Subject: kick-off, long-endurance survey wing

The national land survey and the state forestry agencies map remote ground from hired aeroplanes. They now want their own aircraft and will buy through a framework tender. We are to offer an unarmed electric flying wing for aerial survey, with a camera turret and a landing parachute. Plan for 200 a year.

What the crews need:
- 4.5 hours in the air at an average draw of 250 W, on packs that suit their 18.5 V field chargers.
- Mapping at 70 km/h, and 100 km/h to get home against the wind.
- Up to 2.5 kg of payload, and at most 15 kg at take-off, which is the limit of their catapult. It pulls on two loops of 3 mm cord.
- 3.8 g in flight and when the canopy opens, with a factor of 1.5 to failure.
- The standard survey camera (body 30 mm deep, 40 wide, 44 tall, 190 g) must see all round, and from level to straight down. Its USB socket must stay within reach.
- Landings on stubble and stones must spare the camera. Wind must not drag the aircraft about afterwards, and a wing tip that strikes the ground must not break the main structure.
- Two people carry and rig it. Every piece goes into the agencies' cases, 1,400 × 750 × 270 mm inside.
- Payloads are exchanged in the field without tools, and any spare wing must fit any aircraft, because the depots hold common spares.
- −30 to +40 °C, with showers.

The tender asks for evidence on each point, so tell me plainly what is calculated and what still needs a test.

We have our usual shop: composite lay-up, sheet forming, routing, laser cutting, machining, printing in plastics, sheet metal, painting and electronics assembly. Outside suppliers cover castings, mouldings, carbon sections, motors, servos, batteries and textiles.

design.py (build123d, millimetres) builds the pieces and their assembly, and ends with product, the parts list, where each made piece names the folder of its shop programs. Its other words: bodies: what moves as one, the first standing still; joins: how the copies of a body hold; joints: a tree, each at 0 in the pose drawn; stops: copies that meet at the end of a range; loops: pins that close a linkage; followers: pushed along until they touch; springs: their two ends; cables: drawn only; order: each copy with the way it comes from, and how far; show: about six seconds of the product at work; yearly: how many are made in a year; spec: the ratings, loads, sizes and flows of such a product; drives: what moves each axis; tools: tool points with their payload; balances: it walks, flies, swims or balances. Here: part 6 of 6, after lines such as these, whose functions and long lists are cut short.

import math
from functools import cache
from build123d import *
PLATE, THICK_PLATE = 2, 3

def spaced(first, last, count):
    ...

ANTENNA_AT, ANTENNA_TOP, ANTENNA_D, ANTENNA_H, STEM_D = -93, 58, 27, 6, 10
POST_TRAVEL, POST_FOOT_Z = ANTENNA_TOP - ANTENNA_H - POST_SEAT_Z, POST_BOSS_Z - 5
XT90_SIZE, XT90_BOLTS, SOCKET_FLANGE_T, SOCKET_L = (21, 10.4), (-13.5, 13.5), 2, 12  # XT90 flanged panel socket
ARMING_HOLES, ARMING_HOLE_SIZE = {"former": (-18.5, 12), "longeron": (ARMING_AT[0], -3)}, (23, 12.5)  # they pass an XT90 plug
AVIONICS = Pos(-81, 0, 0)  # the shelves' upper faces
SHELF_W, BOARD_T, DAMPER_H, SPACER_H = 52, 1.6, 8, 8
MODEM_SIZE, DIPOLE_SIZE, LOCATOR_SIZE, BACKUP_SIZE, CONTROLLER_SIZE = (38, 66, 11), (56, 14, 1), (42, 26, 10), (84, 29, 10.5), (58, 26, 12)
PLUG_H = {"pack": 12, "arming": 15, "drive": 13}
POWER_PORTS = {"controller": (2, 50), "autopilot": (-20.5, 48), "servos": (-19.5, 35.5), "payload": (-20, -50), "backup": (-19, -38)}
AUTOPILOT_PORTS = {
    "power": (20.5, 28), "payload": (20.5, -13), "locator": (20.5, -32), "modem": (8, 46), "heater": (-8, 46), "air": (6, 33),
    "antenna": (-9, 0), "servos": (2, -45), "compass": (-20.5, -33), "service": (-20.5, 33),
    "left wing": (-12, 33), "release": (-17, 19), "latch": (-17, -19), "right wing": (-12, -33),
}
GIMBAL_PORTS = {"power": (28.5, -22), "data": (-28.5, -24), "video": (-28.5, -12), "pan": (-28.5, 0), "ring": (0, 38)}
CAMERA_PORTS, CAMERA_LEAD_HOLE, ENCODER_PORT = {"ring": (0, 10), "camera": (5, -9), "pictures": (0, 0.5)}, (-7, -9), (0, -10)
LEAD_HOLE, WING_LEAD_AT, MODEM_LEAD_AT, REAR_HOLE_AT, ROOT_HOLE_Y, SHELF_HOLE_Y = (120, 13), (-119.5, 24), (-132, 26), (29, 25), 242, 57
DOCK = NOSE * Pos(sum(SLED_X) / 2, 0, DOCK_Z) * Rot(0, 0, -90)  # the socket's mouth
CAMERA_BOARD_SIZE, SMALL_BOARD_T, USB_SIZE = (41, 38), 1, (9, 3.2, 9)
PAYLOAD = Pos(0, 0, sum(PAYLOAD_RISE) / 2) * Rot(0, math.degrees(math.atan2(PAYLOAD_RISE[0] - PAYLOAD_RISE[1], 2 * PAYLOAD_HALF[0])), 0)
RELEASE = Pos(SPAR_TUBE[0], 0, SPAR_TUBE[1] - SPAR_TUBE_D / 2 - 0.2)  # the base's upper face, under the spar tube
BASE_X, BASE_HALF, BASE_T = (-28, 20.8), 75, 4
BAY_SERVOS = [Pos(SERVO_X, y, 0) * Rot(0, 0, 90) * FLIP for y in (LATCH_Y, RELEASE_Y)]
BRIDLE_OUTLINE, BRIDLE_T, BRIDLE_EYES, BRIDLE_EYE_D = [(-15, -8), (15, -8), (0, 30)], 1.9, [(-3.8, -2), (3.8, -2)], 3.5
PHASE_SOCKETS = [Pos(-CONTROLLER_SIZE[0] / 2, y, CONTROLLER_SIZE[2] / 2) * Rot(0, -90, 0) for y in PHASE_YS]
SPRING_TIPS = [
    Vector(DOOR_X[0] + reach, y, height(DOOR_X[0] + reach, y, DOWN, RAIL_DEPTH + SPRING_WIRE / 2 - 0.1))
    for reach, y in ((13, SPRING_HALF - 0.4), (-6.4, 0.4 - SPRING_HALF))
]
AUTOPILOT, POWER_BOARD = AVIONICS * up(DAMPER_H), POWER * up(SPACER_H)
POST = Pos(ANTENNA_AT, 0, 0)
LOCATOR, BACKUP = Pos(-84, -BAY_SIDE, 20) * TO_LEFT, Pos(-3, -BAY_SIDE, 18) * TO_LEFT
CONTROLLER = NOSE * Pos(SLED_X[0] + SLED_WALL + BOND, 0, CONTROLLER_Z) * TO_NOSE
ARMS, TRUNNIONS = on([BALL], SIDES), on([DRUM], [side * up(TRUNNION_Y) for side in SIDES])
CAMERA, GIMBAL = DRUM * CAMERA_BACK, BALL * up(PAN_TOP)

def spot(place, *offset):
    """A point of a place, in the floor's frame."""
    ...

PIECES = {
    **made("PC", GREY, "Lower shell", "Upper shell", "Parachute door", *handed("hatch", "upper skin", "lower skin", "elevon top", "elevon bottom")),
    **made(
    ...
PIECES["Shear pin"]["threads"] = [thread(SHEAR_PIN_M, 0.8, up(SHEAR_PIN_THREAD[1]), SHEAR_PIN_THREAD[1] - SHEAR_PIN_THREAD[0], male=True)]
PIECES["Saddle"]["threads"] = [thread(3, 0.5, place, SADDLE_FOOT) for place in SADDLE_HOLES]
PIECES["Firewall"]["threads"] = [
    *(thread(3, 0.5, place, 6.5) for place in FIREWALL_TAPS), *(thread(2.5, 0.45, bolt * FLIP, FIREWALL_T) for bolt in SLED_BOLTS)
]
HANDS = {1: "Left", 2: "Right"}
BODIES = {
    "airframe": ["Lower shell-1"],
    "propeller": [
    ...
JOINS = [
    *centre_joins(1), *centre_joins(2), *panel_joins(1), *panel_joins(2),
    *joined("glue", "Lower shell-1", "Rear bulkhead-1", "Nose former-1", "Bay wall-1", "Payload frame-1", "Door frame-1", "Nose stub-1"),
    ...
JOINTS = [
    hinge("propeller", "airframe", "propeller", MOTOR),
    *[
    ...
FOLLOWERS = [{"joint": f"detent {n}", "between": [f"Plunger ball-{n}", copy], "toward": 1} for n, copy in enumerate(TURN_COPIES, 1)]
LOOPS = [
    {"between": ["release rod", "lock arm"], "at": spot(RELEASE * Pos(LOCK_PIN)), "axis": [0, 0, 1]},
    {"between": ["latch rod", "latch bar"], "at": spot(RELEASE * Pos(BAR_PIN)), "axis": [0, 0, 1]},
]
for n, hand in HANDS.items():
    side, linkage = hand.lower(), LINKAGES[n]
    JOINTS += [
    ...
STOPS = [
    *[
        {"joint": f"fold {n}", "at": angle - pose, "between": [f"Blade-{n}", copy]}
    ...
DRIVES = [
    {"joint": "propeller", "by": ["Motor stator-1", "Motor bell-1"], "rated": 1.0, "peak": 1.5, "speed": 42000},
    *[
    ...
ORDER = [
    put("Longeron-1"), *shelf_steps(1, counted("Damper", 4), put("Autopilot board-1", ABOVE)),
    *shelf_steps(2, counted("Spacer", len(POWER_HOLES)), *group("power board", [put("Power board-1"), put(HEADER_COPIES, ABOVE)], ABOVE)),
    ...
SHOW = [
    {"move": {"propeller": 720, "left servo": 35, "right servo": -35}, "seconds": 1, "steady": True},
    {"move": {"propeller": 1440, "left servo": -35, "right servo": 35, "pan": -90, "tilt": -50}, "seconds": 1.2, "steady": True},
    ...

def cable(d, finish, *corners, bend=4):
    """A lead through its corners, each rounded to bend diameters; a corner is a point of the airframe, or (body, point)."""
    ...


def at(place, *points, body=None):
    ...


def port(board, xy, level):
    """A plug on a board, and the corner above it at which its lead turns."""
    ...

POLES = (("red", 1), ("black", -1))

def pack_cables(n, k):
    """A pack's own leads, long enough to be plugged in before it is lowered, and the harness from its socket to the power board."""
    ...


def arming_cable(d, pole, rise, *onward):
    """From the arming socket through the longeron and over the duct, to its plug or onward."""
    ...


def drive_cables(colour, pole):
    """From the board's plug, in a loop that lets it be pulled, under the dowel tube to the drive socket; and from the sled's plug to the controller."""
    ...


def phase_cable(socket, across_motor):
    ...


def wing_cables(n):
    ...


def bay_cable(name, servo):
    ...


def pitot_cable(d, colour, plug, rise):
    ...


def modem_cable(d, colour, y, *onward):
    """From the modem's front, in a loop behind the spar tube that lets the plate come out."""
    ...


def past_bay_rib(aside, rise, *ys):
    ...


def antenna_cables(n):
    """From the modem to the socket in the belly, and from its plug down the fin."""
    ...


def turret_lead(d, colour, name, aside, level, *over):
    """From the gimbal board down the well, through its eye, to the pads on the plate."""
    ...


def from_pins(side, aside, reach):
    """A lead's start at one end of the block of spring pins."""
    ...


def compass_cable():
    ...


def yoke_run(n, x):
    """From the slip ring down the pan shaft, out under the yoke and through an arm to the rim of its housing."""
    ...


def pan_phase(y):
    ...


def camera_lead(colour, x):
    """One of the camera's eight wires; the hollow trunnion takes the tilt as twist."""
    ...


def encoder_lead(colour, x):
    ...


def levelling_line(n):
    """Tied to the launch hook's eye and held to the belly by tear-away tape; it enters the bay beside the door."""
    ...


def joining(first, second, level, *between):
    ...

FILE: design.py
# Rails. Pack: four 5S packs in parallel, 18.5 V, 70 A peak, through the arming plug, the shunts and the drive socket to the motor controller.
# Avionics: 5 V 3 A from the power board, for autopilot, compass, modem, locator and pitot heater.
# Servo: 6 V 5 A from the power board; the left wing, the right wing and the bay's two servos each have a resettable fuse on the autopilot board.
# Backup: the 9.6 V pack is trickle-charged and measured, and feeds the 5 and 6 V regulators through the arming plug's small poles and a diode.
# Payload: 12 V 2 A from the power board through the spring pins to the gimbal board, whose two bridges drive the pan stator and, through the
# slip ring, the tilt stator; the slip ring also carries the tilt encoder's three wires and the camera's eight, whose video goes on to the modem.
# The autopilot sets the motor controller through the power board. Pulling the arming plug cuts the propeller drive and the backup pack.
SHELF_X, AIR_PORT = AVIONICS.position.X, AUTOPILOT_PORTS["air"]
CABLES = [
    *[lead for n in HANDS for k in (0, 1) for lead in pack_cables(n, k)],
    *[arming_cable(4, pole, 0) for pole in (1, -1)],
    arming_cable(2.2, 0, 3.6, (116, ARMING_HOLES["former"][0], 15.6), (104, -33, 20), *port(POWER_BOARD, POWER_PORTS["backup"], 20)[::-1]),
    *[lead for colour, pole in POLES for lead in drive_cables(colour, pole)],
    *[phase_cable(socket, place) for socket, place in zip(PHASE_SOCKETS, ((-17.5, -1.7), (-20.4, 0), (-17.5, 1.7)))],
    cable(
        1.4, "white", *port(POWER_BOARD, POWER_PORTS["controller"], -6), (88, 31.5, -6), (108, 31.5, -8), (117, 24, -18),
        *at(DOCK, (0, -3, -SOCKET_L - 8), (0, -3, -SOCKET_L))
    ),
    cable(1.4, "white", *at(DOCK, (0, 0, PLUG_H["drive"])), *at(CONTROLLER, (CONTROLLER_SIZE[0] / 2, 0, 4))),
    cable(3, "black", *joining((POWER_BOARD, POWER_PORTS["autopilot"]), (AUTOPILOT, AUTOPILOT_PORTS["power"]), 24, (30, 52, 24), (-30, 52, 24))),
    cable(3, "red", *joining((POWER_BOARD, POWER_PORTS["servos"]), (AUTOPILOT, AUTOPILOT_PORTS["servos"]), 29, (50, -50, 29), (-40, -50, 29))),
    cable(2, "red", *port(POWER_BOARD, POWER_PORTS["payload"], -2), (45, -61, -2), *from_pins(-1, 2, 21)[::-1]),
    cable(2.2, "red", *port(POWER_BOARD, POWER_PORTS["backup"], 14), (55, -60.7, 18), *at(BACKUP, (BACKUP_SIZE[0] / 2, 0, BACKUP_SIZE[2] / 2))),
    cable(
        2, "black", *port(AUTOPILOT, AUTOPILOT_PORTS["payload"], 34), (SHELF_X + 2, -54.5, 34), (SHELF_X + 2, -54.5, 2), *from_pins(-1, -2, 19)[::-1]
    ),
    turret_lead(2, "red", "power", 2.6, 42, (-20, -34, 42)), turret_lead(2, "black", "data", 0, 42), turret_lead(1.2, "yellow", "video", -2.4, 41),
    modem_cable(
        1.2, "yellow", 0, *past_bay_rib(-1.6, 1, 165, 45), (-122, 26, 21), (-104, 26, 21), (SHELF_X, SHELF_HOLE_Y, 21), (SHELF_X, SHELF_HOLE_Y, -12),
        *from_pins(1, -2, 25)[::-1]
    ),
    cable(1.6, "black", *port(AUTOPILOT, AUTOPILOT_PORTS["locator"], 20), (-68, -44, 20), *at(LOCATOR, (16, 0, LOCATOR_SIZE[2]))),
    modem_cable(
        1.8, "black", -12, *past_bay_rib(1.6, 1, 165, 48), (-122, 30, 20), (-104, 30, 20), *port(AUTOPILOT, AUTOPILOT_PORTS["modem"], 20)[::-1]
    ),
    *antenna_cables(1), *antenna_cables(2),
    # The antenna's lead lies in a loop, so that it is plugged with the lid held aside.
    cable(
        1.2, "grey", *port(AUTOPILOT, AUTOPILOT_PORTS["antenna"], 15), (-60, -8, 20), (-60, 18, 24), (-80, 16, 26),
        *at(POST, (0, 0, POST_FOOT_Z - 5), (0, 0, ANTENNA_TOP - ANTENNA_H + 1), body="antenna post")
    ),
    *wing_cables(1), *wing_cables(2), bay_cable("latch", BAY_SERVOS[0]), bay_cable("release", BAY_SERVOS[1]), compass_cable(),
    pitot_cable(1.4, "red", AUTOPILOT_PORTS["heater"], 0),
    *[pitot_cable(2.5, colour, (AIR_PORT[0] + aside, AIR_PORT[1]), rise) for colour, aside, rise in (("white", -1.6, -2.5), ("blue", 1.6, -5.2))],
    *[pan_phase(y) for y in (-1, 0, 1)],
    cable(2.4, "black", *at(GIMBAL, (0, 0, BOARD_T + 1.5), (0, 0, 11)), *port(GIMBAL, GIMBAL_PORTS["ring"], 42)[::-1]),
    *[cable(0.7, "red", *yoke_run(1, x), *at(ARMS[0], (x + 3, -19, 47.6), (x + 2, -14, 46), body="yoke")) for x in (-2.9, -2.15, -1.4)],
    *[camera_lead(colour, x) for colour, x in zip("black grey white red yellow blue green brown".split(), spaced(-0.75, 3.1, 8))],
    *[encoder_lead(colour, x) for colour, x in (("red", -0.9), ("white", 0), ("black", 0.9))],
    cable(
        1.8, "black",
        *at(
            CAMERA, (*CAMERA_PORTS["camera"], PLATE + SMALL_BOARD_T), (*CAMERA_PORTS["camera"], 14), (*CAMERA_LEAD_HOLE, 14), (*CAMERA_LEAD_HOLE, 0),
            body="drum"
        )
    ),
    # The bridle runs from the plate up through the canopy's 45 mm ring to a stopper, and there forks into the levelling lines: the aircraft
    # hangs flat with 63% of its weight on the plate. Once freed, the plate pulls through the ring and the canopy is cast off
    cable(2.5, "white", *at(RELEASE, (*BRIDLE_EYES[0], BRIDLE_T / 2 - BASE_T), (*BRIDLE_EYES[0], -11), (-31, BRIDLE_EYES[0][1], -8)), bend=1),
    *[levelling_line(n) for n in HANDS],
]

product = {
    "name": "Supercam S350 survey flying wing",
    "yearly": 200,
    "pieces": PIECES,
    "bodies": BODIES,
    "joins": JOINS,
    "joints": JOINTS,
    "loops": LOOPS,
    "stops": STOPS,
    "followers": FOLLOWERS,
    "drives": DRIVES,
    "springs": [{"copy": "Door spring-1", "from": ["airframe", spot(Pos(SPRING_TIPS[1]))], "to": ["door", spot(Pos(SPRING_TIPS[0]))]}],
    "tools": [{"on": "Payload plate-1", "at": spot(PAYLOAD), "payload_kg": 2.5}],
    "balances": True,
    "cables": CABLES,
    "order": ORDER,
    "show": SHOW,
    "spec": {"size": [770, 3200, None], "grams": 11500, "volts": 18.5, "watts": 250, "run_hours": 4.5},
}
